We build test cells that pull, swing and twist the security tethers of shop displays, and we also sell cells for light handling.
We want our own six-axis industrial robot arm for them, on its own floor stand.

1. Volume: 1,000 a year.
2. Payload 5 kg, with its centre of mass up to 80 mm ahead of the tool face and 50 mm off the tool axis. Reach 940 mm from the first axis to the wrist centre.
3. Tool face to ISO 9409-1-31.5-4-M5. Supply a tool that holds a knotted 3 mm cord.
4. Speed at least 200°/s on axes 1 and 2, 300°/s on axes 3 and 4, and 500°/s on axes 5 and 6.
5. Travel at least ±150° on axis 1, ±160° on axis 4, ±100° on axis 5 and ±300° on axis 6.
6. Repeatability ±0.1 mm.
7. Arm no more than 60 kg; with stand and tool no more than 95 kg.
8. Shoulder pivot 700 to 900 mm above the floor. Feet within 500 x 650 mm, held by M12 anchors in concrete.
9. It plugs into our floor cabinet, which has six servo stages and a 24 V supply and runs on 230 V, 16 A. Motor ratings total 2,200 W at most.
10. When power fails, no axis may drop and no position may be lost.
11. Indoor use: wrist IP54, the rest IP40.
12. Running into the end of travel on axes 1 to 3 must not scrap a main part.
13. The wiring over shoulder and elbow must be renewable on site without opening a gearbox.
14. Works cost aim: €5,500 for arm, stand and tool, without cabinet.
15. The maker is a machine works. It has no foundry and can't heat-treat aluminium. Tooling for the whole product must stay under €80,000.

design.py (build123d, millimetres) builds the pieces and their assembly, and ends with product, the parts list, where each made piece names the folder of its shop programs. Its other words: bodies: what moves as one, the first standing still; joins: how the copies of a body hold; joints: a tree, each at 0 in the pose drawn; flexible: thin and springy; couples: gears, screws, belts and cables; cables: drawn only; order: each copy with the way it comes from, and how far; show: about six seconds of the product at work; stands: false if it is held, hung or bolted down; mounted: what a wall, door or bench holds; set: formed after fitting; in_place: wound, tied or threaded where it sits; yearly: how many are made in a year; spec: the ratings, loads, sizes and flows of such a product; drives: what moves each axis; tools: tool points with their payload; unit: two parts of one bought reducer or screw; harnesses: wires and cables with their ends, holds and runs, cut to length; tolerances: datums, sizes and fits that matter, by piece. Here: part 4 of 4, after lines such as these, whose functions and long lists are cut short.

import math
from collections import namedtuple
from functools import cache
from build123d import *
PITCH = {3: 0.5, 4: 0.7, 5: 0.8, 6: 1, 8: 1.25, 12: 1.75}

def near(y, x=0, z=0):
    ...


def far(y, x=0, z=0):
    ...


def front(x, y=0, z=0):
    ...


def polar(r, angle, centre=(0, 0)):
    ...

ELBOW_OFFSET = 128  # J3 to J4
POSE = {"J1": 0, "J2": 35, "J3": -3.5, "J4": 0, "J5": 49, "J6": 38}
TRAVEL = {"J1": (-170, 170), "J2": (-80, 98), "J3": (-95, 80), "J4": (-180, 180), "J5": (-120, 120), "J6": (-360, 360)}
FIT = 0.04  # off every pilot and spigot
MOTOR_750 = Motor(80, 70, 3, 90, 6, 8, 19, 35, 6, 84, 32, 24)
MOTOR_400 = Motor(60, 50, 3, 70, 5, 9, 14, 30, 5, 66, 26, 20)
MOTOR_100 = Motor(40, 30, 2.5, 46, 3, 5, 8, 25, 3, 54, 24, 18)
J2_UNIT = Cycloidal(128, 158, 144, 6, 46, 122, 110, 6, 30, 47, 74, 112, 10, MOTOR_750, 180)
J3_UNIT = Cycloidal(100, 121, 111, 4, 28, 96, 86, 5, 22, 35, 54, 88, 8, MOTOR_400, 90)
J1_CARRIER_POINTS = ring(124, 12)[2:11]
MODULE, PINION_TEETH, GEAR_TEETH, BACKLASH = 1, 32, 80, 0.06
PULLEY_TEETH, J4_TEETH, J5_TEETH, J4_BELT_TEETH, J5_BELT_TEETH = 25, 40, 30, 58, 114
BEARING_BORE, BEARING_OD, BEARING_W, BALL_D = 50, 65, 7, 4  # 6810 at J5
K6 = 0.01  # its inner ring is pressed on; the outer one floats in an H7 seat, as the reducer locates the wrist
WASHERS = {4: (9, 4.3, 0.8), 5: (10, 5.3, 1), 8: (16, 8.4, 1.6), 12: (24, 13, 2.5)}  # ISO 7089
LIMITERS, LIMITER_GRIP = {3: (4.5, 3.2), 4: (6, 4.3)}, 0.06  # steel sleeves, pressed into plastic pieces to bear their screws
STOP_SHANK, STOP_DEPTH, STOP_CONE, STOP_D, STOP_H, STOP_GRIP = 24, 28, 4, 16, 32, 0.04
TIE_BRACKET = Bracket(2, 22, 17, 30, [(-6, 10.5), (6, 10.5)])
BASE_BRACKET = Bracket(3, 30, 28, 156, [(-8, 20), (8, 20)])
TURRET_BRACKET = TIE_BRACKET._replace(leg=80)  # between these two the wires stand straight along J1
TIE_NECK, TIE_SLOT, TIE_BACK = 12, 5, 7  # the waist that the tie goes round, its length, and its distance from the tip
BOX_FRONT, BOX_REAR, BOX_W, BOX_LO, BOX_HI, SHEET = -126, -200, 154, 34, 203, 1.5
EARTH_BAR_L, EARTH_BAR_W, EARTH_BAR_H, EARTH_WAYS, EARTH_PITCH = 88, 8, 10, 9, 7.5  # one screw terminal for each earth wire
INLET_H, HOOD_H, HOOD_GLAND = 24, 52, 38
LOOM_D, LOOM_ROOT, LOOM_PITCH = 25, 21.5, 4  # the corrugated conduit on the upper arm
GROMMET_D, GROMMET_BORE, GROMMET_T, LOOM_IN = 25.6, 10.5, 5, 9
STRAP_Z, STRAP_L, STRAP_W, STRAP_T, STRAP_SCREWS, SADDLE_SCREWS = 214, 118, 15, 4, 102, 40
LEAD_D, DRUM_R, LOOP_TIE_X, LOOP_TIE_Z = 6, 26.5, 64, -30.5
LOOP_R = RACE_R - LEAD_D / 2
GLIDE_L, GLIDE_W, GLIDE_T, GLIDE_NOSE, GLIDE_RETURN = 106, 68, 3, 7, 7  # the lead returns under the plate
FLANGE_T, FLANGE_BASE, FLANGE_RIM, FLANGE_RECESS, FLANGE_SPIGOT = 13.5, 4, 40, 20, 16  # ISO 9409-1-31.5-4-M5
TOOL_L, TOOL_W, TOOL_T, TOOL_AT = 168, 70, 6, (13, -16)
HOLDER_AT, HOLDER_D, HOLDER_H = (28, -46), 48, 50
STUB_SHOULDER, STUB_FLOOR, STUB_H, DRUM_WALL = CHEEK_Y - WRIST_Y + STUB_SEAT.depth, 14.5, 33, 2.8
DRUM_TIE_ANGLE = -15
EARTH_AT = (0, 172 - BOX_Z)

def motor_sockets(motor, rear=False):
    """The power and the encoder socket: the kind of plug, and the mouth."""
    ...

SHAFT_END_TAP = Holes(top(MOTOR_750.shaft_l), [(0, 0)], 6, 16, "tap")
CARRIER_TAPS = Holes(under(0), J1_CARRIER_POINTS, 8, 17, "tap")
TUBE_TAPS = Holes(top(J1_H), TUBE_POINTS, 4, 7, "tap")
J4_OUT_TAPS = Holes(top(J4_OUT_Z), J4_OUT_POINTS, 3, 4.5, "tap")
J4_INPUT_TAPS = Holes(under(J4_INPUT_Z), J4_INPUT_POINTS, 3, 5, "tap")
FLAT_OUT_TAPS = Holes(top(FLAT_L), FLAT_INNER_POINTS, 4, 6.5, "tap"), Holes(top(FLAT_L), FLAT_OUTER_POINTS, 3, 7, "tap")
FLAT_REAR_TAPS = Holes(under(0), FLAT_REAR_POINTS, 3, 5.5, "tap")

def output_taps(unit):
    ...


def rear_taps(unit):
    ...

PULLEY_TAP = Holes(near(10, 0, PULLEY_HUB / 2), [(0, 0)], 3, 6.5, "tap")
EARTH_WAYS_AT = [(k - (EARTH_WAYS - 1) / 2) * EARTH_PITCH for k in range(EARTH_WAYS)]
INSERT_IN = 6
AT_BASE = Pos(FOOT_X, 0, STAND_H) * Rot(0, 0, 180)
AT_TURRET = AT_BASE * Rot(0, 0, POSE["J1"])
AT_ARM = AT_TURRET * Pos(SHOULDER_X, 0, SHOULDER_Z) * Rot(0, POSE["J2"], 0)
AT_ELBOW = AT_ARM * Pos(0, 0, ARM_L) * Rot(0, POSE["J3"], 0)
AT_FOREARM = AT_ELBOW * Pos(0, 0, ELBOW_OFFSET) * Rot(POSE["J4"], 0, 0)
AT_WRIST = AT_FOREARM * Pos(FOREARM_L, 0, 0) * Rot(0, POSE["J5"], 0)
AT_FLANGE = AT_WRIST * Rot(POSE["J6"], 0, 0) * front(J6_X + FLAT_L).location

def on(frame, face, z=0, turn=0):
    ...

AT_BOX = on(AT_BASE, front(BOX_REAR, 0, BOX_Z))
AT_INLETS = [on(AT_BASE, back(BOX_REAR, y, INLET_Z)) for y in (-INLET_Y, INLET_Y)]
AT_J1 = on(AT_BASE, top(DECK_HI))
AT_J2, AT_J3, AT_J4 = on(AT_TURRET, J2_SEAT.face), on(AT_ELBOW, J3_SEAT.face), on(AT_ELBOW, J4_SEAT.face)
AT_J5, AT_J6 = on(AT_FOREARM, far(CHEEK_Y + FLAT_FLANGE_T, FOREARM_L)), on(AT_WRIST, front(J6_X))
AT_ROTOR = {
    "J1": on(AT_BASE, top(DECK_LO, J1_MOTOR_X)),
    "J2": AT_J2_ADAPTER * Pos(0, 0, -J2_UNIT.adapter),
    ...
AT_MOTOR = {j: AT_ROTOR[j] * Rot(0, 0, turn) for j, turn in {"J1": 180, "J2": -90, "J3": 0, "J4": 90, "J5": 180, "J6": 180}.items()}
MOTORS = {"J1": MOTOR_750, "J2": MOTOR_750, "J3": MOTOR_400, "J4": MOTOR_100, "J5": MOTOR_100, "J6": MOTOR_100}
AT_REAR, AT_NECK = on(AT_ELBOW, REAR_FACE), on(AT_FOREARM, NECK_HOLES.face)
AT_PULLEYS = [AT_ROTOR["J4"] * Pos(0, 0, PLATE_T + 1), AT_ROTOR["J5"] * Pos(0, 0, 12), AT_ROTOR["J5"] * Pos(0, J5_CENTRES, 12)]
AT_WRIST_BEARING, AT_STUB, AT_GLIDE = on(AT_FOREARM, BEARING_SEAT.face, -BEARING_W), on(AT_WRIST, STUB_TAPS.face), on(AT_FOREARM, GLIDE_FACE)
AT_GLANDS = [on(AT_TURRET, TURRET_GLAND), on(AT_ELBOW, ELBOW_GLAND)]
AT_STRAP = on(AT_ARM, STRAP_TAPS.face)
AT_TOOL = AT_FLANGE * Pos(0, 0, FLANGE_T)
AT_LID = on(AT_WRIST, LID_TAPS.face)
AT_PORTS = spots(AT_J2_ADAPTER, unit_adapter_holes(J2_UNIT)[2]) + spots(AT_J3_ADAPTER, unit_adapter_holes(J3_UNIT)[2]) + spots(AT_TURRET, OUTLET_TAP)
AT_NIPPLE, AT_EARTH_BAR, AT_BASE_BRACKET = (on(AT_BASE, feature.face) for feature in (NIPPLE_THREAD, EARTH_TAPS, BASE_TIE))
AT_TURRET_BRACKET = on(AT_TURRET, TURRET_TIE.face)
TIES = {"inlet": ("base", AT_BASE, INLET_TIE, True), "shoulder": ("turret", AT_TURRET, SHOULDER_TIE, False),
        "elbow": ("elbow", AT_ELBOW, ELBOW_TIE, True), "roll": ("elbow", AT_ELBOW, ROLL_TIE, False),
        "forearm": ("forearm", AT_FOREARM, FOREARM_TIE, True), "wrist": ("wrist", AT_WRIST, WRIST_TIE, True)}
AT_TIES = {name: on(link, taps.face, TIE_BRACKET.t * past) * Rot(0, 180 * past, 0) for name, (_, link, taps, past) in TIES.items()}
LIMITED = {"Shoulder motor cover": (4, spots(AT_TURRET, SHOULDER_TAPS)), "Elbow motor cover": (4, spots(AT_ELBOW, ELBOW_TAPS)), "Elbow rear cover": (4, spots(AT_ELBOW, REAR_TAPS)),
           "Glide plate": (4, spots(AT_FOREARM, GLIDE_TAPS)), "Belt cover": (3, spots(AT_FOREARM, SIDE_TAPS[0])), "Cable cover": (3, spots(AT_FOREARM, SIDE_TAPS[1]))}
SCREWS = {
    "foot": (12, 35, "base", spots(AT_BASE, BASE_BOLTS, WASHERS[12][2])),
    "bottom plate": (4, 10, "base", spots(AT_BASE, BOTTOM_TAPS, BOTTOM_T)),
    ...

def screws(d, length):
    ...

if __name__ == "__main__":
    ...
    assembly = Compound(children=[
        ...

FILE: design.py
        *screws(4, 10),  # Screw M4x10
        *screws(4, 12),  # Screw M4x12
        *screws(4, 16),  # Screw M4x16
        *screws(5, 12),  # Screw M5x12
        *screws(5, 16),  # Screw M5x16
        *screws(5, 20),  # Screw M5x20
        *screws(6, 16),  # Screw M6x16
        *screws(6, 20),  # Screw M6x20
        *screws(6, 25),  # Screw M6x25
        *screws(8, 30),  # Screw M8x30
        *screws(12, 35),  # Screw M12x35
    ])

# ---------------------------------------------------------------- the product


def point(frame, *p):
    return [round(v, 3) for v in (frame * Pos(*p)).position]


def way(frame, *v):
    return [round(c, 6) for c in (frame * Pos(*(v or (0, 0, 1)))).position - frame.position]


def copies(name, *numbers):
    return [f"{name}-{n}" for n in numbers]


def screw_set(name):
    d, length, _, places = SCREWS[name]
    before = sum(len(s[3]) for s in list(SCREWS.values())[: list(SCREWS).index(name)] if s[:2] == (d, length))
    return copies(f"Screw M{d}x{length}", *range(before + 1, before + len(places) + 1))


def screws_on(body):
    return [copy for name, s in SCREWS.items() if s[2] == body for copy in screw_set(name)]


def put(names, frame=Pos(), travel=30):
    """A step along the frame's z; with a negative travel the piece comes from below."""
    return {"put": [names] if isinstance(names, str) else names, "from": way(frame, 0, 0, math.copysign(1, travel)), "travel": abs(travel)}


def fasten(name, travel=None):
    return put(screw_set(name), SCREWS[name][3][0], travel or SCREWS[name][1] + 3)


def group(name, first, *steps):
    return {"group": name, "steps": [{"put": [first] if isinstance(first, str) else first}, *steps]}


def threads(*patterns):
    return [{"male": False, "d": h.d, "pitch": PITCH[h.d], "from": point(h.face.location, x, y, 0), "to": point(h.face.location, x, y, -h.depth)} for h in patterns for x, y in h.points]


def made(material, finish, *names):
    return {name: {"folder": name.lower().replace(" ", "_"), "material": material, "finish": finish} for name in names}


def unit(bought, parts, material="alloy steel"):
    return {name: {"bought": bought, "material": material, "finish": finish, "grams": grams, **({"threads": threads(*taps)} if taps else {})} for name, (finish, grams, *taps) in parts.items()}


def servo(name, rating, grams, *taps):
    parts = {"stator": ("aluminium", 0.53 * grams), "rotor": ("bright steel", 0.2 * grams, *taps), "brake": ("dark grey paint", 0.21 * grams), "encoder": ("black plastic", 0.06 * grams)}
    return unit(f"AC servo motor 230 V {rating}, with shaft seal, holding brake and 17-bit absolute encoder", {f"{name} {part}": data for part, data in parts.items()}, "steel")


MOTOR_NAMES = {"J1": ("Motor 750 W", 1), "J2": ("Motor 750 W", 2), "J3": ("Motor 400 W", 1), "J4": ("Motor 100 W", 1), "J5": ("Motor 100 W", 2), "J6": ("Wrist motor", 1)}


def motor(joint, *parts):
    name, number = MOTOR_NAMES[joint]
    return [f"{name} {part}-{number}" for part in parts or ("stator", "rotor", "brake", "encoder")]


def hinge(name, fixed, moves, frame):
    travel = {"range": [end - POSE[name] for end in TRAVEL[name]]} if name in TRAVEL else {}
    return {"name": name, "type": "hinge", "on": fixed, "moves": moves, "at": point(frame, 0, 0, 0), "axis": way(frame), **travel}


def drive_pack(joint, adapter, motor_ring, plugs, case_dowel):
    at = AT_ROTOR[joint]
    return [
        group(f"{joint} adapter", adapter, put(f"{joint} lip seal-1", at, -20), *[put(copies(name, *plugs), at, -12) for name in ("Plug washer", "Grease plug")],
              put(copies("Port O ring", *plugs), at, 12)),
        group(f"{joint} drive", [f"{joint} reducer {part}-1" for part in ("case", "output", "input")], put(f"{joint} O ring-1", at, -20), put(f"@{joint} adapter", at, -30),
              fasten(f"{joint} adapter"), put(motor_ring, at, -20), put(motor(joint), at, -50), fasten(f"{joint} motor", 160), put(case_dowel, at, -12)),
    ]


def bracket(name):
    return f"Tie bracket-{list(TIES).index(name) + 1}"


def fit_bracket(name, travel):
    return put(bracket(name), SCREWS[f"{name} bracket"][3][0], travel), fasten(f"{name} bracket", travel)


def limiters_in(*names):
    copies_of = {d: [name for name, (size, places) in LIMITED.items() if size == d for _ in places] for d in LIMITERS}
    return [f"Limiter M{d}-{n}" for d in LIMITERS for n, name in enumerate(copies_of[d], 1) if name in names]


def with_limiters(name):
    return group(name.lower(), f"{name}-1", put(limiters_in(name), LIMITED[name][1][0], -10))


def fit_cover(name, screws_name, travel):
    return with_limiters(name), put(f"@{name.lower()}", LIMITED[name][1][0], travel), fasten(screws_name, travel)


def fit_gland(n, name):
    at = AT_GLANDS[n - 1]
    claws = [put(f"Loom claw-{2 * n - k}", on(at, front(0)), travel) for k, travel in ((1, 20), (0, -20))]
    return group(f"{name} claws", f"Loom grommet-{n}", *claws), put(f"@{name} claws", at), put(f"Loom gland-{n}", at), fasten(f"{name} gland")


RED, BLACK = "#9c1c2c paint", "#1c1c1e paint"
FIXED = ("stator", "brake", "encoder")
FOUR = (1, 2, 3, 4)
CARRIER_BOLTS = range(1, len(J1_CARRIER_POINTS) + 1)
CLINCHED = [*copies("Standoff", *FOUR), "Earth stud-1", *copies("Clinch nut", *range(1, 9))]
PORT_PARTS = ("Port O ring", "Plug washer", "Grease plug")

# ---------------------------------------------------------------- wiring

PHASE_WIRES = {MOTOR_750: ("AWG16", 4.2, 13), MOTOR_400: ("AWG18", 2.6, 8.5), MOTOR_100: ("AWG22", 1, 5)}  # size, rated amps, and what the plug's contacts bear
ENCODER_CORES = {"5V": ("red", 0.15), "0V": ("black", 0.15), "SD+": ("blue", 0.03), "SD-": ("white", 0.03), "screen": ("green", 0), "BAT+": ("brown", 0.001), "BAT-": ("violet", 0.001)}
# An encoder's cable has three twisted pairs in a screen, whose drain wire has a pole of its own in every plug.
# Through J4 and round J5 only the data pair is screened, and the others are single wires, so that the lead is supple.
Screened = namedtuple("Screened", "size d cores")
THREE_PAIRS, DATA_PAIR = Screened("3x2x0.08", 3.5, tuple(ENCODER_CORES)), Screened("1x2x0.08", 2.7, ("SD+", "SD-", "screen"))
LOOM = "grey conduit 19"
INLETS = {"Motor": 3, "Signal": 7}  # poles for each axis: the phases; the encoder with its screen, and the brake. The last pin is the leading earth contact
STRIPPED = 20  # the encoders' pairs keep their twist to the contacts, and their screens to so far behind the insert
POLES = {"power": 6, "encoder": len(ENCODER_CORES)}
# The wiring parts where the arm does. For each axis, the plugs at which the harnesses Base, Arm, Neck and Wrist end in turn.
STAGES = {"J1": ["J1"], "J2": ["J2"], "J3": ["J3 J4", "J3"], "J4": ["J3 J4", "J4"], "J5": ["J5 J6", "J5 elbow", "J5"], "J6": ["J5 J6", "J6 elbow", "J6 forearm", "J6"]}
# The inline pairs in each link, no two alike: the plane in which they mate, which looks toward the supply, and their places on it.
INLINE = {
    "turret": (on(AT_TURRET, far(-10, -52, 332)), {"J3 J4 power": ("Micro-Fit 2x6", -14, 8), "J5 J6 power": ("Micro-Fit 2x7", -14, -8),
                                                   "J3 J4 encoder": ("DF11 2x7", 14, 8), "J5 J6 encoder": ("DF11 2x8", 14, -8)}),
    "elbow": (on(AT_ELBOW, near(-14, 22, 85)), {"J5 elbow power": ("Micro-Fit 2x3", 8, 7), "J6 elbow power": ("Micro-Fit 2x4", -8, 7),
                                                "J5 elbow encoder": ("DF11 2x4", 8, -10), "J6 elbow encoder": ("DF11 2x5", -8, -10)}),
    "forearm": (on(AT_FOREARM, Plane((258, -42, 24), (1, 1, 0), (-1, 1, 0))), {"J6 forearm power": ("Micro-Fit 2x4", 0, -5), "J6 forearm encoder": ("DF11 2x5", 0, 6)}),
}


def held(frame, at, along, **how):
    return {**how, "at": point(frame, *at), "along": way(frame, *along)}


def tied(name, d, across=False):
    """A bundle of d on the back of a bracket's leg."""
    return held(AT_TIES[name], (0, -d / 2, TIE_BRACKET.leg - TIE_BACK), (1, 0, 0) if across else (0, 0, 1), tie=bracket(name))


def sleeved(*via):
    return {"via": list(via), "cover": "braid"}


def led(frame, *points):
    return [point(frame, *p) for p in points]


def led_round(x, r, angles):
    """An arc of the lead that lies on the glide plate."""
    return led(AT_GLIDE, *[(*polar(r, angle, (x, 0)), GLIDE_T + LEAD_D / 2) for angle in angles])


def earth_pin(inlet):
    return len(MOTORS) * INLETS[inlet] + 1


def inlet_end(inlet, amps):
    at = AT_INLETS[list(INLETS).index(inlet)]
    return {"on": f"{inlet} hood-1", "drawn": f"{inlet} socket-1", "by": f"heavy-duty {earth_pin(inlet)}", "amps": amps, "at": point(at, 0, 0, -INSERT_IN), "out": way(at, 0, 0, -1)}


def motor_ends(*joints, **how):
    return {f"{joint} {kind}": {"on": motor(joint, "encoder")[0], "by": plug, "at": point(at, 0, 0, 0), "out": way(at), "row": way(at, 1, 0, 0), "keyed": "label with the axis number",
                                **({"amps": PHASE_WIRES[MOTORS[joint]][2]} if kind == "power" else {}), **how}
            for joint in joints for kind, (plug, face) in zip(("power", "encoder"), motor_sockets(MOTORS[joint], joint == "J6").items()) for at in [on(AT_MOTOR[joint], face)]}


def inline_ends(body, mate, out, **how):
    at, pairs = INLINE[body]
    return {name: {"by": plug, "at": point(at, x, y, 0), "out": way(at, 0, 0, out), "row": way(at, 1, 0, 0), "body": body, "mates": f"{mate}.{name}", **how}
            for name, (plug, x, y) in pairs.items()}


def poles(joint, plugs, kind):
    """An axis's plug of that kind, and its pins there."""
    before = POLES[kind] * plugs.split().index(joint)
    return f"{plugs} {kind}", range(before + 1, before + POLES[kind] + 1)


def contacts(plug, pins):
    return [f"{plug}.{pin}" for pin in pins]


def motor_wires(joint, sources, plugs):
    size, amps, _ = PHASE_WIRES[MOTORS[joint]]
    wires = [(f"{joint} {net}", f"{size} {colour}", amps) for net, colour in (("U", "red"), ("V", "white"), ("W", "black"))]
    wires += [("PE", f"{size} green-yellow", 0), (f"{joint} brake+", "AWG26 orange", 0.45), (f"{joint} brake-", "AWG26 grey", 0.45)]
    return [[net, source, end, f"{wire} PTFE flex 600 V", load] for source, end, (net, wire, load) in zip(sources, contacts(*poles(joint, plugs, "power")), wires)]


def encoder_net(joint, core):
    return core if core.startswith("BAT") else f"{joint} {core}"


def encoder_cable(joint, start, start_pins, plugs, cable=THREE_PAIRS):
    end, end_pins = poles(joint, plugs, "encoder")
    return {"kind": f"{cable.size} screened robot cable", "d": cable.d, "from": start, "to": end,
            "cores": [[encoder_net(joint, core), str(a), str(b), *ENCODER_CORES[core]] for a, b, core in zip(start_pins, end_pins, ENCODER_CORES) if core in cable.cores]}


def encoder_wires(joint, sources, ends, screened=()):
    return [[encoder_net(joint, core), source, end, f"AWG26 {colour} PTFE flex 600 V", amps]
            for (core, (colour, amps)), source, end in zip(ENCODER_CORES.items(), sources, ends) if core not in screened]


def row_pins(joint, count):
    before = count * list(MOTORS).index(joint)
    return range(before + 1, before + count + 1)


def base_wires(joint):
    phases, signals, battery, cores = (contacts(end, row_pins(joint, count)) for end, count in (*INLETS.items(), ("battery", 2), ("jackets", POLES["encoder"])))
    return [*motor_wires(joint, [*phases, *contacts("earth bar", row_pins(joint, 1)), *signals[5:]], STAGES[joint][0]),
            *encoder_wires(joint, signals[:5] + battery, cores)]


def carried(stage, cable):
    """The wires and cables of a harness beyond the base."""
    wires, cables = [], []
    for joint, start, end in [(joint, *plugs[stage - 1:stage + 1]) for joint, plugs in STAGES.items() if len(plugs) > stage]:
        wires += motor_wires(joint, contacts(*poles(joint, start, "power")), end)
        wires += encoder_wires(joint, *[contacts(*poles(joint, plugs, "encoder")) for plugs in (start, end)], cable.cores)
        cables.append(encoder_cable(joint, *poles(joint, start, "encoder"), end, cable))
    return {"wires": wires, "cables": cables}


def cabinet_cable(inlet, kind, d, amps, rated):
    x, y, z = point(AT_INLETS[list(INLETS).index(inlet)], 0, -58, INLET_H + HOOD_GLAND - 2)
    return {"name": f"{inlet} cable",
            "ends": {"hood": {"on": f"{inlet} socket-1", "drawn": f"{inlet} hood-1", "by": f"heavy-duty {earth_pin(inlet)}", "amps": rated, "at": [x, y, z], "out": [0, 0, -1]},
                     "cabinet": {"by": "open", "at": [x + 230, y, d / 2 + 0.5], "out": [-1, 0, 0]}},
            "runs": [["hood", 610, "cabinet"]],
            "cables": [{"kind": kind, "d": d, "from": "hood", "to": "cabinet", "amps": amps}]}


J2_IN, LOOM_ON, FOREARM_ON = (screw_set(name)[-1] for name in ("shoulder bracket", "saddle", "neck"))

# Laid while the base's underside and the J2 seat are open. Its upper ends pass the guide tube as crimped contacts, and get their housings at the hatch.
BASE_HARNESS = {
    "name": "Base",
    "after": screw_set("inlet bracket")[-1],
    "ends": {
        "Motor": inlet_end("Motor", 16),
        "Signal": inlet_end("Signal", 10),
        "battery": {"board": "Battery board-1", "ref": "J1"},
        "earth bar": {"on": "Earth bar-1", "by": "ferrule", "at": point(AT_EARTH_BAR, -EARTH_BAR_W / 2, 0, 4), "out": way(AT_EARTH_BAR, -1, 0, 0),
                      "pins": {str(pin): point(AT_EARTH_BAR, -EARTH_BAR_W / 2, y, 4) for pin, y in enumerate(EARTH_WAYS_AT, 1)}},
        "box earth": {"on": "Earth stud-1", "by": "ring M4", "at": point(AT_BOX, *EARTH_AT, SHEET), "out": way(AT_BOX, 0, -1, 0), "row": way(AT_BOX)},
        "jackets": held(AT_INLETS[1], (0, 0, -INSERT_IN - STRIPPED), (0, 0, -1), by="strip"),
        **motor_ends("J1"),
        **motor_ends("J2", after=J2_IN, fitted_in_place=True),
        **inline_ends("turret", "Arm", 1, after=LOOM_ON, fitted_in_place=True),
    },
    "holds": {
        "inlet tie": tied("inlet", 16),
        "base tie": held(AT_BASE_BRACKET, (0, -7.5, BASE_BRACKET.leg - TIE_BACK), (0, 0, -1), tie="Base bracket-1"),
        "turret tie": held(AT_TURRET_BRACKET, (0, -7.5, TURRET_BRACKET.leg - TIE_BACK), (0, 0, 1), tie="Turret bracket-1"),
        "shoulder tie": {**tied("shoulder", 8), "after": J2_IN},
    },
    "runs": [
        {"via": ["Signal", STRIPPED, "jackets"], "cover": "twisted"},
        ["battery", 90, "jackets"],
        sleeved("jackets", 185, *led(AT_BASE, (-135, 38, 112), (-150, 20, 72), (-160, -15, 62)), "inlet tie"),  # these three are long enough to draw the box off for a new cell
        ["Motor", 170, *led(AT_BASE, (-160, -30, 140), (-178, -45, 90)), "inlet tie"],
        ["box earth", 185, "inlet tie"],
        ["earth bar", 100, *led(AT_BASE, (-156, -30, 95)), "inlet tie"],
        sleeved("inlet tie", 150, *led(AT_BASE, (-85, -26, 48), (-45, -6, 20), (-18, 0, 27)), "base tie"),
        sleeved("inlet tie", 210, *led(AT_BASE, (-40, -65, 66), (30, -92, 70)), "J1 power"),
        sleeved("inlet tie", 235, *led(AT_BASE, (-40, -70, 58), (45, -88, 62)), "J1 encoder"),
        sleeved("base tie", 308, *led(AT_BASE, (-3, 9, 115), (0, 0, 190), (0, 0, 280)), "turret tie"),  # all along the axis, to twist with J1
        sleeved("turret tie", 110, "shoulder tie"),
        sleeved("shoulder tie", 50, "J2 power"),
        sleeved("shoulder tie", 70, "J2 encoder"),
        *[["turret tie", length, *led(AT_TURRET, (-22, -18, 384), (-42, -42, 358)), name] for name, length in zip(INLINE["turret"][1], (140, 155, 140, 155))],
    ],
    "wires": [*[wire for joint in MOTORS for wire in base_wires(joint)],
              *[["PE", source, f"earth bar.{pin}", "1.5 mm2 green-yellow"] for pin, source in enumerate((*[f"{inlet}.{earth_pin(inlet)}" for inlet in INLETS], "box earth.1"), len(MOTORS) + 1)]],
    "cables": [encoder_cable(joint, "jackets", row_pins(joint, POLES["encoder"]), plugs[0]) for joint, plugs in STAGES.items()],
}

# The outside loom is a wearing part. Its plugs pass the glands' holes, so it is renewed through the hatch and the elbow's covers.
ARM_HARNESS = {
    "name": "Arm",
    "after": screw_set("J3 ring")[-1],
    "ends": {**inline_ends("turret", "Base", -1, after=LOOM_ON), **motor_ends("J3", "J4"), **inline_ends("elbow", "Neck", 1)},
    "holds": {
        "turret gland": held(AT_GLANDS[0], (0, 0, 0.5 - LOOM_IN), (0, 0, 1), by="Loom claw-1"),
        "saddle": held(AT_STRAP, (0, 0, STRAP_T + LOOM_D / 2), (0, 1, 0), by="Loom saddle-1"),
        "elbow gland": held(AT_GLANDS[1], (0, 0, 0.5 - LOOM_IN), (0, 0, -1), by="Loom claw-3"),
        "elbow tie": tied("elbow", 12.5, across=True),
    },
    "runs": [
        *[[name, length, "turret gland"] for name, length in zip(INLINE["turret"][1], (88, 88, 65, 68))],
        {"via": ["turret gland", 423, *led(AT_ARM, (-4, 120, -85), (6, 127, -20), (7, 125, 82)), "saddle"], "cover": LOOM},
        {"via": ["saddle", 450, *led(AT_ARM, (34, 128, 290), (72, 130, 345), (80, 130, 405), (58, 130, 470), (22, 122, 530)), "elbow gland"], "cover": LOOM},
        sleeved("elbow gland", 50, "elbow tie"),
        sleeved("elbow tie", 130, *led(AT_ELBOW, (-7, -20, 62), (-7, -55, 54)), "J3 power"),
        sleeved("elbow tie", 130, *led(AT_ELBOW, (5, -20, 62), (7, -55, 54)), "J3 encoder"),
        sleeved("elbow tie", 150, *led(AT_ELBOW, (-22, 30, 68), (-42, 40, 100), (-38, 46, 145)), "J4 power"),
        sleeved("elbow tie", 175, *led(AT_ELBOW, (-22, 24, 66), (-44, 34, 100), (-44, 46, 140)), "J4 encoder"),
        *[["elbow tie", length, name] for name, length in zip(INLINE["elbow"][1], (40, 55, 52, 65))],
    ],
    **carried(1, THREE_PAIRS),
}

# It stays in the J4 tube, and is unplugged under the cable cover when the forearm comes off. Its rear ends pass the tube as crimped contacts.
NECK_HARNESS = {
    "name": "Neck",
    "after": screw_set("J4 output")[-1],
    "ends": {**inline_ends("elbow", "Arm", -1, fitted_in_place=True), **motor_ends("J5", after=FOREARM_ON), **inline_ends("forearm", "Wrist", 1, after=FOREARM_ON)},
    "holds": {"roll tie": tied("roll", 9), "forearm tie": {**tied("forearm", 9), "after": FOREARM_ON}},
    "runs": [
        *[[name, length, "roll tie"] for name, length in zip(INLINE["elbow"][1], (80, 95, 80, 95))],
        sleeved("roll tie", 368, *led(AT_ELBOW, (-66, -28, 96), (-73, -16, 110), *[(x, 0, ELBOW_OFFSET) for x in (-50, 40, 148)]), "forearm tie"),  # along the axis, to twist with J4
        ["forearm tie", 50, "J5 power"],
        ["forearm tie", 54, "J5 encoder"],
        *[["forearm tie", length, name] for name, length in zip(INLINE["forearm"][1], (50, 44))],
    ],
    **carried(2, DATA_PAIR),
}

# Laid on the bench, so that forearm and wrist are tested with it.
WRIST_HARNESS = {
    "name": "Wrist",
    "after": screw_set("glide plate")[-1],
    "ends": {**inline_ends("forearm", "Neck", -1, after=FOREARM_ON), **motor_ends("J6")},
    "holds": {
        "return tie": held(AT_GLIDE, (0, GLIDE_RETURN, -LEAD_D / 2), (1, 0, 0), tie="Glide plate-1"),
        "loop tie": held(AT_GLIDE, (0, LOOP_TIE_Z, GLIDE_T + LEAD_D / 2), (-1, 0, 0), tie="Glide plate-1"),
        "drum tie": held(AT_STUB * Rot(0, 0, DRUM_TIE_ANGLE), (DRUM_R + LEAD_D / 2, 0, STUB_H - 4.5), (0, -1, 0), tie="Wrist stub-1"),
        "wrist tie": held(AT_TIES["wrist"], (-TIE_NECK / 2, -LEAD_D / 2, TIE_BRACKET.leg - TIE_BACK), (0, 0, 1), tie=bracket("wrist")),
    },
    "runs": [
        *[[name, length, "return tie"] for name, length in zip(INLINE["forearm"][1], (116, 114))],
        sleeved("return tie", 66, *led(AT_GLIDE, (22, -12, 1)), "loop tie"),
        sleeved("loop tie", 282, *led_round(-17, LOOP_R, range(270, 89, -45)), *led_round(LOOP_TIE_X, LOOP_R - 1, range(90, -31, -40)), "drum tie"),  # rolls with J5
        sleeved("drum tie", 103, *led(AT_WRIST, (15, -66, -23), (2, -64, -23), (-8, -59, -17), (-10, -53, -8), (-7, -45, -1), (-8, -35, 5), (-17, -27, 7)), "wrist tie"),
        ["wrist tie", 50, *led(AT_WRIST, (-50, -16, 4)), "J6 power"],
        ["wrist tie", 69, *led(AT_WRIST, (-52, -8, 3)), "J6 encoder"],
    ],
    **carried(3, DATA_PAIR),
}

product = {
    "name": "Six-axis industrial robot arm, 5 kg, 940 mm, on its stand",
    "yearly": 1000,
    "pieces": {
        **made("aluminium A356", BLACK, "Base"),
        **made("aluminium A356", RED, "Turret", "Upper arm", "Elbow housing", "Forearm neck", "Forearm", "Wrist body"),
        **made("ABS", "#1e1e20 plastic", "Belt cover", "Cable cover", "Elbow rear cover", "Elbow motor cover", "Shoulder motor cover"),
        **made("mild steel S235", BLACK, "Stand foot", "Stand leg", "Stand gusset", "Stand rail", "Stand top"),
        **made("mild steel S235", "blackened steel", "Shoulder ring", "Elbow ring", "Loom strap", "Pinion washer"),
        **made("steel DC01", BLACK, "Connector box", "Bottom plate"),
        **made("steel DC01", "zinc steel", "Base bracket", "Turret bracket", "Tie bracket"),
        **made("structural steel S355", "blackened steel", "Stop pin"),
        **made("aluminium 6061-T6", "aluminium", "Shoulder adapter", "Elbow adapter", "Wrist adapter", "Motor plate", "Base guide tube", "Guide bush",
               "Forearm guide tube", "Tool plate"),
        **made("aluminium 6061-T6", RED, "Nose cap", "Wrist lid", "Turret lid"),
        **made("case-hardening steel 16MnCr5", "bright steel", "Pinion"),
        **made("steel C45", "blackened steel", "Wrist stub", "Tool flange", "Tool spigot"),
        **made("brass C360", "brass", "Tool clamp"),
        **made("aluminium 6061-T6", BLACK, "Loom gland"),
        **made("PA6", "black plastic", "Loom claw"),
        **{name: {**piece, "set": True} for name, piece in made("PTFE", "white plastic", "Base liner", "Forearm liner").items()},
        **made("acetal (POM)", "#d8d4c8 plastic", "Cord holder", "Glide plate"),
        **made("rubber NBR", "black rubber", "Lid gasket", "Loom grommet"),
        **made("foam", "black rubber", "Cover gasket", "Box gasket"),  # closed-cell EPDM
        **made("FR4", "green", "Battery board"),
        **servo("Motor 750 W", "750 W, 4.2 A, 80 frame, 2.39 N m", 2800, SHAFT_END_TAP),
        **servo("Motor 400 W", "400 W, 2.6 A, 60 frame, 1.27 N m", 1450),
        **servo("Motor 100 W", "100 W, 1 A, 40 frame, 0.32 N m", 600),
        **servo("Wrist motor", "100 W, 1 A, 40 frame, 0.32 N m, rear sockets", 600),
        **unit("hollow cycloidal reducer with centre gear and main bearings, 41 to 1, 200 N m, peak 490 N m, tilting moment 880 N m", {
            "J1 reducer carrier": ("grey steel", 3600, CARRIER_TAPS), "J1 reducer case": ("blackened steel", 2900, TUBE_TAPS), "J1 reducer centre gear": ("bright steel", 550)}),
        **unit("cycloidal reducer with main bearings, 105 to 1, 190 N m, peak 410 N m, tilting moment 800 N m", {
            "J2 reducer case": ("blackened steel", 2000, rear_taps(J2_UNIT)), "J2 reducer output": ("bright steel", 2500, output_taps(J2_UNIT)), "J2 reducer input": ("bright steel", 230)}),
        **unit("cycloidal reducer with main bearings, 81 to 1, 80 N m, peak 160 N m, tilting moment 300 N m", {
            "J3 reducer case": ("blackened steel", 850, rear_taps(J3_UNIT)), "J3 reducer output": ("bright steel", 1350, output_taps(J3_UNIT)), "J3 reducer input": ("bright steel", 80)}),
        **unit("strain wave reducer, hollow unit 17, 50 to 1, 16 N m, bore 19", {
            "J4 reducer housing": ("grey steel", 680), "J4 reducer output": ("bright steel", 200, J4_OUT_TAPS), "J4 wave generator": ("bright steel", 120, J4_INPUT_TAPS)}),
        **unit("strain wave reducer, flat sealed unit with input shaft and crossed rollers, 50 to 1, 16 N m, peak 34 N m, tilting moment 60 N m", {
            "J5 reducer housing": ("grey steel", 220, FLAT_REAR_TAPS), "J5 reducer output": ("bright steel", 210, *FLAT_OUT_TAPS), "J5 wave generator": ("bright steel", 110)}),
        **unit("strain wave reducer, flat sealed unit with keyed bore and crossed rollers, 50 to 1, 16 N m, peak 34 N m, tilting moment 60 N m", {
            "J6 reducer housing": ("grey steel", 220, FLAT_REAR_TAPS), "J6 reducer output": ("bright steel", 210, *FLAT_OUT_TAPS), "J6 wave generator": ("bright steel", 100)}),
        **unit("timing pulley HTD 3M, 25 teeth, 6 mm belt, bore 8, keyway", {"Pulley": ("aluminium", 14, PULLEY_TAP)}, "aluminium 6061"),
        **unit("timing pulley HTD 3M, 30 teeth, 6 mm belt, bore 8, keyway", {"Wrist pulley": ("aluminium", 18, PULLEY_TAP)}, "aluminium 6061"),
        **unit("timing pulley HTD 3M, 40 teeth, 6 mm belt, no flanges, stepped bore 19 and 32, six holes on 25.5", {"Roll pulley": ("aluminium", 17)}, "aluminium 6061"),
        **unit("heavy-duty connector 10B, 18 crimp poles and leading earth, 16 A 500 V, with latched hood", {"Motor socket": (BLACK, 170), "Motor hood": (BLACK, 190)}, "aluminium"),
        **unit("heavy-duty connector 10B, 42 crimp poles and leading earth, 10 A 250 V, with latched hood", {"Signal socket": (BLACK, 170), "Signal hood": (BLACK, 190)}, "aluminium"),
        **unit("earth terminal bar, nickel-plated brass, 9 ways, 0.25 to 6 mm2", {"Earth bar": ("nickel", 55)}, "brass"),
        **unit("hardened locating pin, round head 8 x 10, shank 6 x 10", {"Round foot pin": ("bright steel", 6)}, "steel"),
        **unit("hardened locating pin, diamond head 8 x 10, shank 6 x 10", {"Diamond foot pin": ("bright steel", 4.7)}, "steel"),
        "Grease nipple": {"bought": "grease nipple DIN 71412 A, M8 x 1", "material": "steel", "finish": "zinc steel", "grams": 5,
                          "threads": [{"male": True, "d": 8, "pitch": 1, "from": [0, 0, 0], "to": [0, 0, -5.5]}]},
        **unit("two-hole saddle clip with a rib, for 25 mm corrugated conduit", {"Loom saddle": ("zinc steel", 15)}, "steel"),
        **unit("compression limiter for M3, 3.2 x 4.5 x 5", {"Limiter M3": ("zinc steel", 0.3)}, "steel"),
        **unit("compression limiter for M4, 4.3 x 6 x 3", {"Limiter M4": ("zinc steel", 0.3)}, "steel"),
        **unit("wedge anchor M12 with nut and washer", {"Floor anchor": ("brass", 55)}, "steel"),
        **unit("rotary shaft seal 25 x 35 x 7, type A, nbr", {"J1 lip seal": ("black rubber", 8)}, "rubber"),
        **unit("rotary shaft seal 30 x 47 x 7, type A, fkm", {"J2 lip seal": ("black rubber", 16)}, "rubber"),
        **unit("rotary shaft seal 22 x 35 x 7, type A, fkm", {"J3 lip seal": ("black rubber", 9)}, "rubber"),
        "J4 belt": {"bought": "timing belt round-tooth 3 mm, 6 wide, endless, 174 long, 58 teeth", "material": "rubber", "finish": "black rubber", "grams": 3, "flexible": True},
        "J5 belt": {"bought": "timing belt round-tooth 3 mm, 6 wide, endless, 342 long, 114 teeth", "material": "rubber", "finish": "black rubber", "grams": 5, "flexible": True},
        **unit("polyurethane bush 15.5 x 28 x 32, 90 Shore A", {"Stop buffer": ("black rubber", 16)}, "rubber"),
        **unit("sealed ball bearing 6810-2RS, 50 x 65 x 7", {"Wrist bearing outer ring": ("ground steel", 31), "Wrist bearing inner ring": ("ground steel", 21)}, "bearing steel"),
        "Bolt O ring": {"bought": "ORING 10x1.5"},
        "Tube O ring": {"bought": "ORING 30x1.5"},
        "Port O ring": {"bought": "ORING 7x1.5"},
        "Carrier O ring": {"bought": "ORING 155x1.5"},
        "J2 O ring": {"bought": "ORING 78x1.5"},
        "J3 O ring": {"bought": "ORING 58x1.5"},
        "Large motor O ring": {"bought": "ORING 67x1.5"},
        "Neck O ring": {"bought": "ORING 67x1.5"},
        "Small motor O ring": {"bought": "ORING 47x1.5"},
        "Grease plug": {"bought": "ISO4762 M6x8"},
        **unit("copper sealing washer DIN 7603 A, 6 x 10 x 1", {"Plug washer": ("copper", 0.4)}, "copper"),
        "Pulley set screw": {"bought": "ISO4026 M3x5"},
        "Large dowel": {"bought": "ISO2338 6x12"},
        "Small dowel": {"bought": "ISO2338 4x10"},
        "Output dowel": {"bought": "ISO2338 3x8"},
        **{f"Washer M{d}": {"bought": f"ISO7089 M{d}"} for d in WASHERS},
        "Tool dowel": {"bought": "ISO2338 5x10"},
        "Standoff": {"bought": "STANDOFF M3x8"},
        "Earth stud": {"bought": "STUD M4x10"},
        "Earth nut": {"bought": "ISO10511 M4"},
        "Clinch nut": {"bought": "CLINCH M4"},
        **{f"Screw M{d}x{length}": {"bought": f"ISO4762 M{d}x{length}", "finish": "zinc steel" if d < 8 else "blackened steel"} for d, length, *_ in SCREWS.values()},
    },
    "bodies": {
        "base": ["Base-1"],
        "J1 rotor": [*motor("J1", "rotor"), "Pinion-1", "Pinion washer-1", *screws_on("J1 rotor")],
        "J1 input": ["J1 reducer centre gear-1"],
        "turret": ["Turret-1", "J1 reducer case-1", "Base guide tube-1", "J2 reducer case-1", "Shoulder adapter-1", "J2 O ring-1", "J2 lip seal-1", "Large motor O ring-2",
                   "Tube O ring-1", *[f"{name}-{n}" for name in PORT_PARTS for n in (1, 2, 5)], *motor("J2", *FIXED), *copies("Large dowel", 2, 3),
                   "Base liner-1", "Turret bracket-1", bracket("shoulder"), "Shoulder motor cover-1", *limiters_in("Shoulder motor cover"), "Turret lid-1",
                   "Loom gland-1", *copies("Loom claw", 1, 2), "Loom grommet-1", *screws_on("turret")],
        "J2 rotor": [*motor("J2", "rotor"), "J2 reducer input-1"],
        "upper arm": ["Upper arm-1", "J2 reducer output-1", "J3 reducer output-1", "Shoulder ring-1", "Elbow ring-1", "Loom strap-1", "Loom saddle-1", "Large dowel-4", "Small dowel-1",
                      *copies("Stop pin", 2, 3, 4, 5), *copies("Stop buffer", 2, 3, 4, 5), *screws_on("upper arm")],
        "elbow": ["Elbow housing-1", "J3 reducer case-1", "Elbow adapter-1", "J3 O ring-1", "J3 lip seal-1", "Small motor O ring-1", *[f"{name}-{n}" for name in PORT_PARTS for n in (3, 4)],
                  *motor("J3", *FIXED), *motor("J4", *FIXED), "Motor plate-1", "J4 belt-1", "J4 reducer housing-1", *copies("Washer M4", 1, 2), "Small dowel-2",
                  bracket("elbow"), bracket("roll"), "Elbow motor cover-1", "Elbow rear cover-1", *limiters_in("Elbow motor cover", "Elbow rear cover"),
                  "Loom gland-2", *copies("Loom claw", 3, 4), "Loom grommet-2", *screws_on("elbow")],
        "J3 rotor": [*motor("J3", "rotor"), "J3 reducer input-1"],
        "J4 rotor": [*motor("J4", "rotor"), "Pulley-1", "Pulley set screw-1"],
        "J4 input": ["J4 wave generator-1", "Roll pulley-1", *screws_on("J4 input")],
        "forearm": ["Forearm-1", "Forearm neck-1", "Neck O ring-1", "Small dowel-3", "J4 reducer output-1", *copies("Output dowel", 3, 4), "Guide bush-1", "Forearm guide tube-1",
                    *motor("J5", *FIXED), "Motor plate-2", "J5 belt-1", "J5 reducer housing-1", bracket("forearm"), "Forearm liner-1", "Glide plate-1", "Wrist bearing outer ring-1",
                    *copies("Washer M4", 3, 4), *copies("Washer M5", *FOUR), *copies("Cover gasket", 1, 2), "Belt cover-1", "Cable cover-1",
                    *limiters_in("Glide plate", "Belt cover", "Cable cover"), *screws_on("forearm")],
        "J5 rotor": [*motor("J5", "rotor"), "Pulley-2", "Pulley set screw-2"],
        "J5 input": ["J5 wave generator-1", "Wrist pulley-1", "Pulley set screw-3"],
        "wrist": ["Wrist body-1", "J5 reducer output-1", "Wrist stub-1", "Wrist bearing inner ring-1", "J6 reducer housing-1", "Wrist adapter-1", *motor("J6", *FIXED), "Nose cap-1",
                  "Output dowel-1", bracket("wrist"), "Lid gasket-1", "Wrist lid-1", *screws_on("wrist")],
        "J6 rotor": [*motor("J6", "rotor"), "J6 wave generator-1"],
        "flange": ["Tool flange-1", "J6 reducer output-1", "Output dowel-2", "Tool dowel-1", "Tool spigot-1", "Tool plate-1", *copies("Tool clamp", 1, 2), "Cord holder-1",
                   *screws_on("flange")],
    },
    "joins": [
        *[[f"Stand leg-{k}", other, "weld"] for k in FOUR for other in (f"Stand foot-{k}", f"Stand gusset-{k}", "Stand top-1")],  # MIG fillets
        *[[f"Stand gusset-{k}", f"Stand foot-{k}", "weld"] for k in FOUR],
        *[[f"Stand rail-{k + row}", f"Stand leg-{leg}", "weld"] for row in (0, 4) for k in FOUR for leg in (k, k % 4 + 1)],
        *[[f"Stand rail-{k + 4}", "Stand top-1", "weld"] for k in FOUR],
        *[[pin, "Stand top-1", "press"] for pin in ("Round foot pin-1", "Diamond foot pin-1")],
        *[[part, "Connector box-1", "press"] for part in CLINCHED],  # self-clinching, in bare metal
        ["J1 lip seal-1", "Base-1", "press"],
        ["J2 lip seal-1", "Shoulder adapter-1", "press"],
        ["J3 lip seal-1", "Elbow adapter-1", "press"],
        *[[f"Stop pin-{k}", "Upper arm-1" if k > 1 else "Base-1", "press"] for k in range(1, 6)],
        *[[f"Stop buffer-{k}", f"Stop pin-{k}", "press"] for k in range(1, 6)],
        *[[f"Large dowel-{k}", f"{part}-1", "press"] for k, part in enumerate(("J1 reducer carrier", "J1 reducer case", "J2 reducer case", "Upper arm"), 1)],
        *[[f"Small dowel-{k}", f"{part}-1", "press"] for k, part in enumerate(("Upper arm", "J3 reducer case", "Forearm"), 1)],
        *[[f"Output dowel-{k}", f"{j} reducer output-1", "press"] for k, j in enumerate(("J5", "J6", "J4", "J4"), 1)],
        ["Wrist bearing inner ring-1", "Wrist stub-1", "press"],
        ["Guide bush-1", "Forearm neck-1", "press"],
        ["Forearm guide tube-1", "Guide bush-1", "glue"],  # retaining compound
        ["Base liner-1", "Base guide tube-1", "stake"],
        ["Forearm liner-1", "Forearm guide tube-1", "stake"],
        *[[limiter, f"{name}-1", "press"] for name in LIMITED for limiter in limiters_in(name)],
        ["Tool spigot-1", "Tool plate-1", "press"],
        ["Tool dowel-1", "Tool plate-1", "press"],
    ],
    "joints": [
        hinge("J1", "base", "turret", AT_J1),
        hinge("J2", "turret", "upper arm", AT_J2),
        hinge("J3", "upper arm", "elbow", AT_J3),
        hinge("J4", "elbow", "forearm", AT_J4),
        hinge("J5", "forearm", "wrist", on(AT_WRIST, near(0))),
        hinge("J6", "wrist", "flange", AT_FLANGE),
        hinge("J1 input", "base", "J1 input", AT_J1),
        hinge("J4 input", "elbow", "J4 input", AT_J4),
        hinge("J5 input", "forearm", "J5 input", AT_PULLEYS[2]),
        *[hinge(f"{j} rotor", body, f"{j} rotor", AT_ROTOR[j]) for j, body in zip(MOTORS, ("base", "turret", "elbow", "elbow", "forearm", "wrist"))],
    ],
    "couples": [
        {"follows": "J1 input", "drive": "J1", "ratio": 41, "between": ["J1 reducer centre gear-1", "J1 reducer case-1"], "unit": True},
        {"follows": "J1 rotor", "drive": "J1 input", "ratio": -GEAR_TEETH / PINION_TEETH, "between": ["Pinion-1", "J1 reducer centre gear-1"]},
        {"follows": "J2 rotor", "drive": "J2", "ratio": -105, "between": ["J2 reducer input-1", "J2 reducer output-1"], "unit": True},
        {"follows": "J3 rotor", "drive": "J3", "ratio": 81, "between": ["J3 reducer input-1", "J3 reducer output-1"], "unit": True},
        {"follows": "J4 input", "drive": "J4", "ratio": -50, "between": ["J4 wave generator-1", "J4 reducer output-1"], "unit": True},
        {"follows": "J4 rotor", "drive": "J4 input", "ratio": J4_TEETH / PULLEY_TEETH, "between": ["Pulley-1", "Roll pulley-1"], "belt": "J4 belt-1"},
        {"follows": "J5 input", "drive": "J5", "ratio": -50, "between": ["J5 wave generator-1", "J5 reducer output-1"], "unit": True},
        {"follows": "J5 rotor", "drive": "J5 input", "ratio": J5_TEETH / PULLEY_TEETH, "between": ["Pulley-2", "Wrist pulley-1"], "belt": "J5 belt-1"},
        {"follows": "J6 rotor", "drive": "J6", "ratio": -50, "between": ["J6 wave generator-1", "J6 reducer output-1"], "unit": True},
    ],
    "drives": [
        {"joint": j, "by": motor(j, "stator", "rotor"), "rated": rated, "peak": peak, "speed": speed, "brake": True}
        for j, rated, peak, speed in (("J1", 180, 400, 237), ("J2", 190, 410, 267), ("J3", 80, 160, 370), ("J4", 16, 34, 337), ("J5", 13, 34, 600), ("J6", 11, 33, 588))
    ],
    "tools": [{"on": "Tool flange-1", "at": point(AT_TOOL, 0, 0, 0), "payload_kg": 5}],
    # The controller stands in a cabinet of its own, on 230 V 16 A; it feeds these rails through the two connectors of the base:
    #   320 V bus, six servo stages, motor cable: J1 and J2 4.2 A (12.6 peak), J3 2.6 A (7.8), J4 to J6 1 A (3); each motor has its earth core from the earth bar.
    #   24 V 3 A, one brake output for each axis, signal cable: 0.45 A at most each; the brakes close without current.
    #   5 V 1 A and one RS-485 input for each encoder, signal cable: 0.15 A each; each screen runs from the encoder's case to the earth of its servo stage.
    #   3.6 V 0.6 mA from the battery board in the base, for the encoders' turn counters.
    # The stop buttons on cabinet and pendant open two contactors ahead of the bus and cut the 24 V of the brakes. The arm has no fan.
    "harnesses": [BASE_HARNESS, ARM_HARNESS, NECK_HARNESS, WRIST_HARNESS,
                  cabinet_cable("Motor", "19x1.5 screened cable", 16.4, 4.2, 16), cabinet_cable("Signal", "22x2x0.25 screened cable", 14, 0.45, 10)],
    "cables": [{"d": 3, "finish": "grey plastic", "through": [["flange", point(Pos(0, 0, -drop) * AT_TOOL, *HOLDER_AT, TOOL_T + HOLDER_H), [0, 0, -1]] for drop in (0, 170)]}],
    "order": [
        {"put": copies("Stand foot", *FOUR)},
        put(copies("Stand leg", *FOUR)),
        put(copies("Stand gusset", *FOUR)),
        *[put(copies("Stand rail", k, k + 2), travel=300) for k in (1, 2, 5, 6)],
        put("Stand top-1"),
        put(copies("Floor anchor", *FOUR)),
        put(["Round foot pin-1", "Diamond foot pin-1"]),
        group("J1 tube", "Base guide tube-1", put("Base liner-1", travel=100)),
        group("J1 reducer", ["J1 reducer carrier-1", "J1 reducer case-1", "J1 reducer centre gear-1"], put("Large dowel-1", travel=-12), put("Large dowel-2"), put("Tube O ring-1"),
              put("@J1 tube", travel=100), fasten("J1 tube"), put("Turret bracket-1"), fasten("turret bracket", 90), put("Port O ring-5"), put("Turret-1", travel=100), fasten("J1 case", 70),
              put("Carrier O ring-1", travel=-30), *[put(f"{name}-5", AT_PORTS[4]) for name in ("Plug washer", "Grease plug")]),
        group("J1 motor", motor("J1"), put("Pinion-1", travel=40), put("Pinion washer-1"), fasten("pinion")),
        group("pedestal", "Base-1", put("Stop pin-1", travel=40), put("Stop buffer-1", travel=40), put("J1 lip seal-1", travel=80), put(copies("Bolt O ring", *CARRIER_BOLTS), travel=80),
              put("@J1 reducer", travel=120), put(copies("Washer M8", *CARRIER_BOLTS), travel=-230), fasten("J1 carrier", 230),
              put("Large motor O ring-1", travel=-230), put("@J1 motor", travel=-260), fasten("J1 motor", 230), put("Base bracket-1", travel=-230), fasten("base bracket", 230),
              put("Earth bar-1", AT_EARTH_BAR, 70), fasten("earth bar", 70), *fit_bracket("inlet", 95),
              put("Grease nipple-1", AT_NIPPLE), put("Bottom plate-1", travel=-20), fasten("bottom plate")),
        put("@pedestal"),
        put(copies("Washer M12", *FOUR)),
        fasten("foot"),
        *drive_pack("J2", "Shoulder adapter-1", "Large motor O ring-2", (1, 2), "Large dowel-3"),
        put("@J2 drive", AT_J2, 220),
        fasten("J2 case"),
        *fit_bracket("shoulder", 90),
        group("upper arm", "Upper arm-1", put(["Large dowel-4", "Small dowel-1"], AT_J2, -30),
              *[put(copies(name, 2, 3, 4, 5), AT_J2, -40) for name in ("Stop pin", "Stop buffer")], put("Loom strap-1", AT_J2), fasten("strap")),
        put("@upper arm", AT_J2, 40),
        put("Shoulder ring-1", AT_J2),
        fasten("J2 ring", 50),
        *drive_pack("J3", "Elbow adapter-1", "Small motor O ring-1", (3, 4), "Small dowel-2"),
        *[group(f"{j} motor", motor(j), put(f"Motor plate-{n}", AT_ROTOR[j]), fasten(f"{j} motor", 110), put(f"Pulley-{n}", AT_ROTOR[j]),
                put(f"Pulley set screw-{n}", on(AT_ROTOR[j], PULLEY_TAP.face))) for n, j in ((1, "J4"), (2, "J5"))],
        group("J4 reducer", ["J4 reducer housing-1", "J4 reducer output-1", "J4 wave generator-1"], put(copies("Output dowel", 3, 4), AT_J4), put("Roll pulley-1", AT_REAR), fasten("J4 pulley")),
        group("elbow", "Elbow housing-1", put("@J3 drive", AT_J3, 170), fasten("J3 case"), put("@J4 reducer", AT_J4, 60), fasten("J4 case"), put("@J4 motor", AT_REAR, 140),
              {"put": ["J4 belt-1"], "in_place": "wound"},  # endless: slipped over the pulleys with the motor slid in, then tightened
              put(copies("Washer M4", 1, 2), AT_REAR, 120), fasten("J4 plate", 120), *fit_bracket("elbow", 70), *fit_bracket("roll", 50)),
        put("@elbow", AT_J3, -60),
        put("Elbow ring-1", AT_J3),
        fasten("J3 ring", 50),
        *fit_gland(1, "turret"),  # the glands come on the harness's conduit
        *fit_gland(2, "elbow"),
        put("Loom saddle-1", AT_J2),
        fasten("saddle"),
        group("guide tube", "Guide bush-1", put("Forearm guide tube-1", AT_J4, -20), put("Forearm liner-1", AT_J4, 200)),
        group("neck", "Forearm neck-1", put("@guide tube", AT_J4, 270)),
        put("@neck", AT_J4, 190),
        fasten("J4 output", 100),
        # Forearm and wrist are built and tested on the bench, and go on as one.
        group("J5 reducer", ["J5 reducer housing-1", "J5 reducer output-1", "J5 wave generator-1"], put("Output dowel-1", AT_J5), put("Wrist pulley-1", AT_PULLEYS[2]),
              put("Pulley set screw-3", on(AT_PULLEYS[2], PULLEY_TAP.face), 40)),
        group("stub", "Wrist stub-1", put(["Wrist bearing outer ring-1", "Wrist bearing inner ring-1"], AT_J5, -15)),
        group("J6 drive", ["J6 reducer housing-1", "J6 reducer output-1", "J6 wave generator-1"], put("Output dowel-2", AT_J6), put("Wrist adapter-1", AT_J6, -20),
              fasten("J6 adapter"), put(motor("J6"), AT_J6, -40), fasten("J6 motor", 110)),
        with_limiters("Glide plate"),
        group("forearm", "Forearm-1", put("Small dowel-3", AT_J4, -30), *fit_bracket("forearm", 50), put("Wrist body-1", AT_J4, 130),
              put("@J5 reducer", AT_J5, -40), fasten("J5 case", 20), fasten("J5 output", 110), put("@stub", AT_J5), fasten("stub", 45),
              put("@J5 motor", AT_J5, -125), put(copies("Washer M4", 3, 4), AT_J5, -30), fasten("J5 plate", 30),
              {"put": ["J5 belt-1"], "in_place": "wound"},  # slipped on and tightened like that of J4
              put("@J6 drive", AT_J6, 140), put("Nose cap-1", AT_J6), fasten("nose cap"), put("Tool flange-1", AT_J6), fasten("flange"), *fit_bracket("wrist", 40),
              put("@glide plate", AT_GLIDE), fasten("glide plate")),
        put("Neck O ring-1", AT_J4),
        put("@forearm", AT_J4),
        *[{"put": names[k:k + 2], "path": [way(AT_FOREARM, -30, 0, 0), way(AT_FOREARM, 0, 0, rise)]}
          for names in (copies("Washer M5", *FOUR), screw_set("neck")) for k, rise in ((0, 60), (2, -60))],
        group("connector box", "Connector box-1", put(CLINCHED[:5], AT_BOX, -15), put(CLINCHED[5:], AT_BOX, 90),
              *[put([f"{name} socket-1", f"{name} hood-1"], AT_BOX, -20) for name in INLETS], fasten("inlets"), put("Battery board-1", AT_BOX, 90),
              fasten("board", 90), put("Washer M4-5", AT_BOX, 90), put("Earth nut-1", AT_BOX, 90)),
        put("Box gasket-1", AT_BOX, -20),
        put("@connector box", AT_BOX, -90),
        fasten("box near"),
        fasten("box far"),
        put("Turret lid-1", AT_J2, -30),
        fasten("hatch"),
        *fit_cover("Shoulder motor cover", "shoulder cover", 100),
        *fit_cover("Elbow motor cover", "elbow cover", 50),
        *fit_cover("Elbow rear cover", "rear cover", 50),
        put("Cover gasket-1", AT_J5, -30),
        *fit_cover("Belt cover", "belt cover", 30),
        put("Cover gasket-2", AT_J5),
        *fit_cover("Cable cover", "cable cover", 30),
        put("Lid gasket-1", AT_LID, 15),
        put("Wrist lid-1", AT_LID, 15),
        fasten("lid"),
        group("tool", "Tool plate-1", put(["Tool dowel-1", "Tool spigot-1"], AT_J6, -20), put("Cord holder-1", AT_J6), fasten("holder"), put(copies("Tool clamp", 1, 2), AT_J6, -20), fasten("clamps")),
        put("@tool", AT_J6),
        fasten("tool"),
    ],
    "show": [
        {"move": {"J2": -30, "J3": 5, "J5": 35}, "seconds": 1.2},
        {"move": {"J1": 45, "J2": -15, "J3": -20, "J4": 50, "J5": 10, "J6": 120}, "seconds": 1.4},
        {"move": {"J1": -45, "J2": -55, "J3": 35, "J4": -50, "J5": -30, "J6": -250}, "seconds": 1.8},
        {"move": {"J1": 0, "J2": -30, "J3": 5, "J4": 0, "J5": 35, "J6": 0}, "seconds": 1.2},
        {"move": {"J2": 0, "J3": 0, "J5": 0}, "seconds": 1},
    ],
    "tolerances": {
        "Wrist stub": {"features": [{"at": [(BEARING_BORE + K6) / 2, 0, STUB_SHOULDER - BEARING_W / 2], "size": [-0.009, 0.009]}]},  # always grips the 6810's inner ring
        "Stop pin": {"features": [{"at": [(STOP_SHANK + STOP_GRIP) / 2, 0, -STOP_DEPTH / 2], "size": [-0.005, 0.01]}]},  # always grips its H7 seat, also when warm
        "Tool flange": {"features": [{"at": [(FLANGE_RIM - FIT / 2) / 2, 0, (FLANGE_BASE + FLANGE_T) / 2], "size": [-0.019, 0.02]}]},  # 40 h8 of ISO 9409-1
    },
    "stands": False,
    "mounted": copies("Floor anchor", *FOUR) + copies("Stand foot", *FOUR),
    "spec": {"volts": 230, "watts": 2200, "grams": 53000 + 31000, "mates": [["Tool flange-1", "PCD 31.5"]]},
}
